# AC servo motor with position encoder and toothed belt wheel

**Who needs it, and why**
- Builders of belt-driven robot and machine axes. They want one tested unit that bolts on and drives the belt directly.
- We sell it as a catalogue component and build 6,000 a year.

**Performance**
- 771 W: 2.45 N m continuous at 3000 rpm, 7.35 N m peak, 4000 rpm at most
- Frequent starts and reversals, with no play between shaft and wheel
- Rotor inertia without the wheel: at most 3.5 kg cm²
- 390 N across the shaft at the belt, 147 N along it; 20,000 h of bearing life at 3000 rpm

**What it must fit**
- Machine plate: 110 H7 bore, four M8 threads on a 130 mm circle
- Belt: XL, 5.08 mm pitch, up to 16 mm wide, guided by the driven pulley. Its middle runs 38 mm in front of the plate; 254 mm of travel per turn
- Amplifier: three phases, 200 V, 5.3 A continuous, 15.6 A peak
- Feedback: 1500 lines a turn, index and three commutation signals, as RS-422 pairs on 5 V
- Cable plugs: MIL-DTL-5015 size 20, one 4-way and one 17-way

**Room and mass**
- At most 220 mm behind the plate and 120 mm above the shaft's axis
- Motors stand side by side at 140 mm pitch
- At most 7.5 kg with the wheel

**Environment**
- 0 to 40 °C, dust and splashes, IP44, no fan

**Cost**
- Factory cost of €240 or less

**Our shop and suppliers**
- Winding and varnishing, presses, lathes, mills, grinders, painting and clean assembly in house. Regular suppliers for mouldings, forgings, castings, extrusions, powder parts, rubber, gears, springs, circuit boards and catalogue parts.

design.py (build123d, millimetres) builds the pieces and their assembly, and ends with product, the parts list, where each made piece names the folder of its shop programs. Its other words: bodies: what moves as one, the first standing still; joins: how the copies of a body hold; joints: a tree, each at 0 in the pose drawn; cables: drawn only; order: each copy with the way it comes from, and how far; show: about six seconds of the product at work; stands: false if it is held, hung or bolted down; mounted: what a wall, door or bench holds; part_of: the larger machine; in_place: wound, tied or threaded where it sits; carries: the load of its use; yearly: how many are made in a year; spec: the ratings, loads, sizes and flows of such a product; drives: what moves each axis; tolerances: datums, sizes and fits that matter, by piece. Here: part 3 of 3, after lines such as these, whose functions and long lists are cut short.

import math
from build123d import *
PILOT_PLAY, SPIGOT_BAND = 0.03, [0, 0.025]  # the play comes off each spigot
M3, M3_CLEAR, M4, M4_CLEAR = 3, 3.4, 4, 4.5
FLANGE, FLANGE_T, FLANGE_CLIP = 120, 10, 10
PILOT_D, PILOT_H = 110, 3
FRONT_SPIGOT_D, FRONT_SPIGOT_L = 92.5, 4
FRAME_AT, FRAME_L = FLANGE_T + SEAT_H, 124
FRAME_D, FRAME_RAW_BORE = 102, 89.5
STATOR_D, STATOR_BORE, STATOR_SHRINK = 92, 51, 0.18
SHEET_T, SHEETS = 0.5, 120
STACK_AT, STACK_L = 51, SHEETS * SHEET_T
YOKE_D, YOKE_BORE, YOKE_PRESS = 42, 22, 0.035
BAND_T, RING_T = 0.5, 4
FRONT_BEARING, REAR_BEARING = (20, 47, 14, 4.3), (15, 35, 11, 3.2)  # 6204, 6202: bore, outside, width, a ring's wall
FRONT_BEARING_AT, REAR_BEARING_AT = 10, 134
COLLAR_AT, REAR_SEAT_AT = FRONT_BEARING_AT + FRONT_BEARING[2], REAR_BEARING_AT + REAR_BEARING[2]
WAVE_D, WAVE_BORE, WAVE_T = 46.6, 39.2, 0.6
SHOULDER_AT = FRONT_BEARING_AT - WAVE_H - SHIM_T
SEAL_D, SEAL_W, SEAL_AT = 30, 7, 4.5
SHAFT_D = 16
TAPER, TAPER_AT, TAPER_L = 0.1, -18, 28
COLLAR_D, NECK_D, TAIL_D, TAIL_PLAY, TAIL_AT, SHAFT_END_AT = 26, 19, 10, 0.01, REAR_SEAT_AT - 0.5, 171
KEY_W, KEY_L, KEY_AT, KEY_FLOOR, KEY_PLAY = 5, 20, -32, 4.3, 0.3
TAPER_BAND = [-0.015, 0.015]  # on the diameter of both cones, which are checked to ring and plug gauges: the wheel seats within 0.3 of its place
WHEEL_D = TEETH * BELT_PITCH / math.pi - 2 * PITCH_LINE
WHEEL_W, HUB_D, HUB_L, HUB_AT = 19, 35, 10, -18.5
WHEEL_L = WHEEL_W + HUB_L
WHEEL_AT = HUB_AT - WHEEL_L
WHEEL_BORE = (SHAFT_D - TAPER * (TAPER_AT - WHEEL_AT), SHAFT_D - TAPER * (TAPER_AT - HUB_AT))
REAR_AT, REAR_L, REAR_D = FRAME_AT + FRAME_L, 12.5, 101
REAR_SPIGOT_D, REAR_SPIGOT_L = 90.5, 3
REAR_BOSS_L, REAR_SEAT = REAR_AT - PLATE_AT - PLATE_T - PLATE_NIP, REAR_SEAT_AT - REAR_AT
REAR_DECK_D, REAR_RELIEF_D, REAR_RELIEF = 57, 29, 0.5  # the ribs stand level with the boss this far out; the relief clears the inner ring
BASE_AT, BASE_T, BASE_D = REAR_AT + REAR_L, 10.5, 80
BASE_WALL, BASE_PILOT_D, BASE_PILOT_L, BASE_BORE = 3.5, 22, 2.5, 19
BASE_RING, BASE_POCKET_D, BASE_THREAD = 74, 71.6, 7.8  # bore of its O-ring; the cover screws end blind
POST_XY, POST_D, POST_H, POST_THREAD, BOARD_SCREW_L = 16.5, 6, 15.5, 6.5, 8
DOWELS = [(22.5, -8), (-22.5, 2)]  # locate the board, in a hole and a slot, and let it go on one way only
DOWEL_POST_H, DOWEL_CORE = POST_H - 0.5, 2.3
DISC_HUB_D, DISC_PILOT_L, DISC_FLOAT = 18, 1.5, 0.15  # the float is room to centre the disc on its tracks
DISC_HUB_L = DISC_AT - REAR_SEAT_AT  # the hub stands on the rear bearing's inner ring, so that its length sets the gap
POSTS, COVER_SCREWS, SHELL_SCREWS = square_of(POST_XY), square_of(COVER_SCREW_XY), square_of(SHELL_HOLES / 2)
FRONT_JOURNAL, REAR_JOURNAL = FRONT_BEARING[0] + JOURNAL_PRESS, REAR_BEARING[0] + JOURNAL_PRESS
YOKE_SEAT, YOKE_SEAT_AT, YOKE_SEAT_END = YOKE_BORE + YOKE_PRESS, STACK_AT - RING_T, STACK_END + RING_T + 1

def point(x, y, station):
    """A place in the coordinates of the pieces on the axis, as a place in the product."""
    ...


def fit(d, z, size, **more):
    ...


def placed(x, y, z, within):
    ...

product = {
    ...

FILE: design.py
    "show": [{"move": {"shaft": 90}, "seconds": 0.8}, {"move": {"shaft": 180}, "seconds": 0.8}, {"move": {"shaft": 900}, "seconds": 2.2, "steady": True}, {"move": {"shaft": 0}, "seconds": 2.2}],
    "carries": [{"on": ["Toothed wheel-1"], "newtons": 390}],
    "spec": {
        "size": [FLANGE, 257, 166], "grams": 6650,
        "volts": 200, "watts": 771, "ip": 44, "rpm": 4000, "ambient": 40,
        "mates": [["Front bracket-1", "PCD 130"]],
        "loads": [{"on": "Toothed wheel-1", "newtons": 390, "way": [0, 0, -1], "at": point(0, WHEEL_D / 2, WHEEL_AT + WHEEL_W / 2)},
                  {"on": "Toothed wheel-1", "newtons": 147, "way": [0, 1, 0]}, {"joint": "shaft", "newton_metres": 7.35}],
    },
    # The faces with a place set the wave washer's room (55 to 95 N) and the disc's gap (0.09 at the least)
    "tolerances": {
        "Frame": {"general": "ISO 2768-mK", "datums": [[0, FRAME_D / 2, 0], [FRONT_SPIGOT_D / 2, 0, 2]], "features": [
            fit(FRONT_SPIGOT_D, 2, "H7"), fit(STATOR_D, STACK_AT - FRAME_AT, "H7", position=0.02), fit(REAR_SPIGOT_D, FRAME_L - 2, "H7", position=0.03),
            placed(0, FRAME_D / 2, FRAME_L, 0.05)]},
        "Stator lamination": {"general": "ISO 2768-mK", "features": [fit(STATOR_D + STATOR_SHRINK, SHEET_T / 2, [-0.015, 0.015])]},  # from a ground carbide die
        "Front bracket": {"general": "ISO 2768-mK", "datums": [[0, FRAME_D / 2, FRAME_AT], [(FRONT_SPIGOT_D - PILOT_PLAY) / 2, 0, FRAME_AT + 2]], "features": [
            fit(PILOT_D, -PILOT_H / 2, "h7", position=0.04), fit(FRONT_SPIGOT_D - PILOT_PLAY, FRAME_AT + 2, SPIGOT_BAND),
            fit(FRONT_BEARING[1], FRAME_AT, "H6", position=0.03, ra=0.8), fit(SEAL_D, 0, "H8"), placed(WAVE_BORE / 2, 0, SHOULDER_AT, 0.05)]},
        "Rear bracket": {"general": "ISO 2768-mK", "datums": [[0, REAR_D / 2 - 1, 0], [(REAR_SPIGOT_D - PILOT_PLAY) / 2, 0, -REAR_SPIGOT_L / 2]], "features": [
            fit(REAR_SPIGOT_D - PILOT_PLAY, -REAR_SPIGOT_L / 2, SPIGOT_BAND), fit(REAR_BEARING[1], 0, "H6", position=0.03, ra=0.8),
            fit(BASE_PILOT_D, REAR_L - 2, "H7", position=0.03), placed(REAR_RELIEF_D / 2 + 1, 0, REAR_SEAT, 0.02), placed(BASE_D / 2, 0, REAR_L, 0.03)]},
        "Encoder base": {"general": "ISO 2768-mK", "datums": [[BASE_RING / 2 - 0.5, 0, 0], [(BASE_PILOT_D - PILOT_PLAY) / 2, 0, -BASE_PILOT_L / 2]], "features": [
            fit(BASE_PILOT_D - PILOT_PLAY, -BASE_PILOT_L / 2, SPIGOT_BAND), *[placed(x + M3 / 2 + 0.8, y, BASE_T + POST_H, 0.03) for x, y in POSTS],
            *[{"at": [x, y, BASE_T + DOWEL_POST_H - 2], "size": "H7", "position": 0.05} for x, y in DOWELS]]},
        "Disc hub": {"general": "ISO 2768-mK", "datums": [[DISC_HUB_D / 2 - 1, 0, 0], [TAIL_D / 2, 0, 5]], "features": [
            fit(TAIL_D, 5, "H7"), placed(DISC_HUB_D / 2 - 1, 0, DISC_HUB_L, 0.02)]},
        "Rotor yoke": {"general": "ISO 2768-mK", "features": [fit(YOKE_BORE, STACK_L / 2, "H6")]},
        "Balance ring": {"general": "ISO 2768-mK", "features": [fit(YOKE_BORE, RING_T / 2, "H6")]},

        # Keyways to DIN 6885: N9 in the shaft, JS9 in the wheel
        "Shaft": {"general": "ISO 2768-mK", "datums": [[REAR_JOURNAL / 2, 0, REAR_SEAT_AT - 5], [FRONT_JOURNAL / 2, 0, FRONT_BEARING_AT + 5], [NECK_D / 2 - 1, 0, REAR_BEARING_AT]], "features": [
            fit(FRONT_JOURNAL, FRONT_BEARING_AT + 5, "h5", ra=0.4), fit(REAR_JOURNAL, REAR_SEAT_AT - 5, "h5", ra=0.4), fit(SHAFT_D, 0, "h6", position=0.02, ra=0.4),
            fit(YOKE_SEAT, STACK_AT + STACK_L / 2, "h5"), fit(TAIL_D - TAIL_PLAY, TAIL_AT + 5, "h5", position=0.02), placed(COLLAR_D / 2 - 1, 0, COLLAR_AT, 0.05),
            {"at": [0, 0, TAPER_AT - TAPER_L / 2], "d": SHAFT_D - TAPER * TAPER_L / 2, "size": TAPER_BAND, "position": 0.02, "ra": 0.8},
            {"at": [0, KEY_FLOOR + 1, KEY_AT + (KEY_L - KEY_W) / 2], "d": KEY_W, "size": [-0.03, 0]}]},
        "Toothed wheel": {"general": "ISO 2768-mK", "datums": [[HUB_D / 2, 0, 0], [0, 0, WHEEL_L / 2]], "features": [
            {"at": [0, 0, WHEEL_L / 2], "d": sum(WHEEL_BORE) / 2, "size": TAPER_BAND, "ra": 1.6},
            *[placed(KEY_FLOOR + KEY_W, side * KEY_W / 2, WHEEL_L / 2, 0.008) for side in (1, -1)]]},
    },
    "stands": False,
    "mounted": ["Front bracket-1"],
    "part_of": "belt-driven axis of a robot or machine",
}
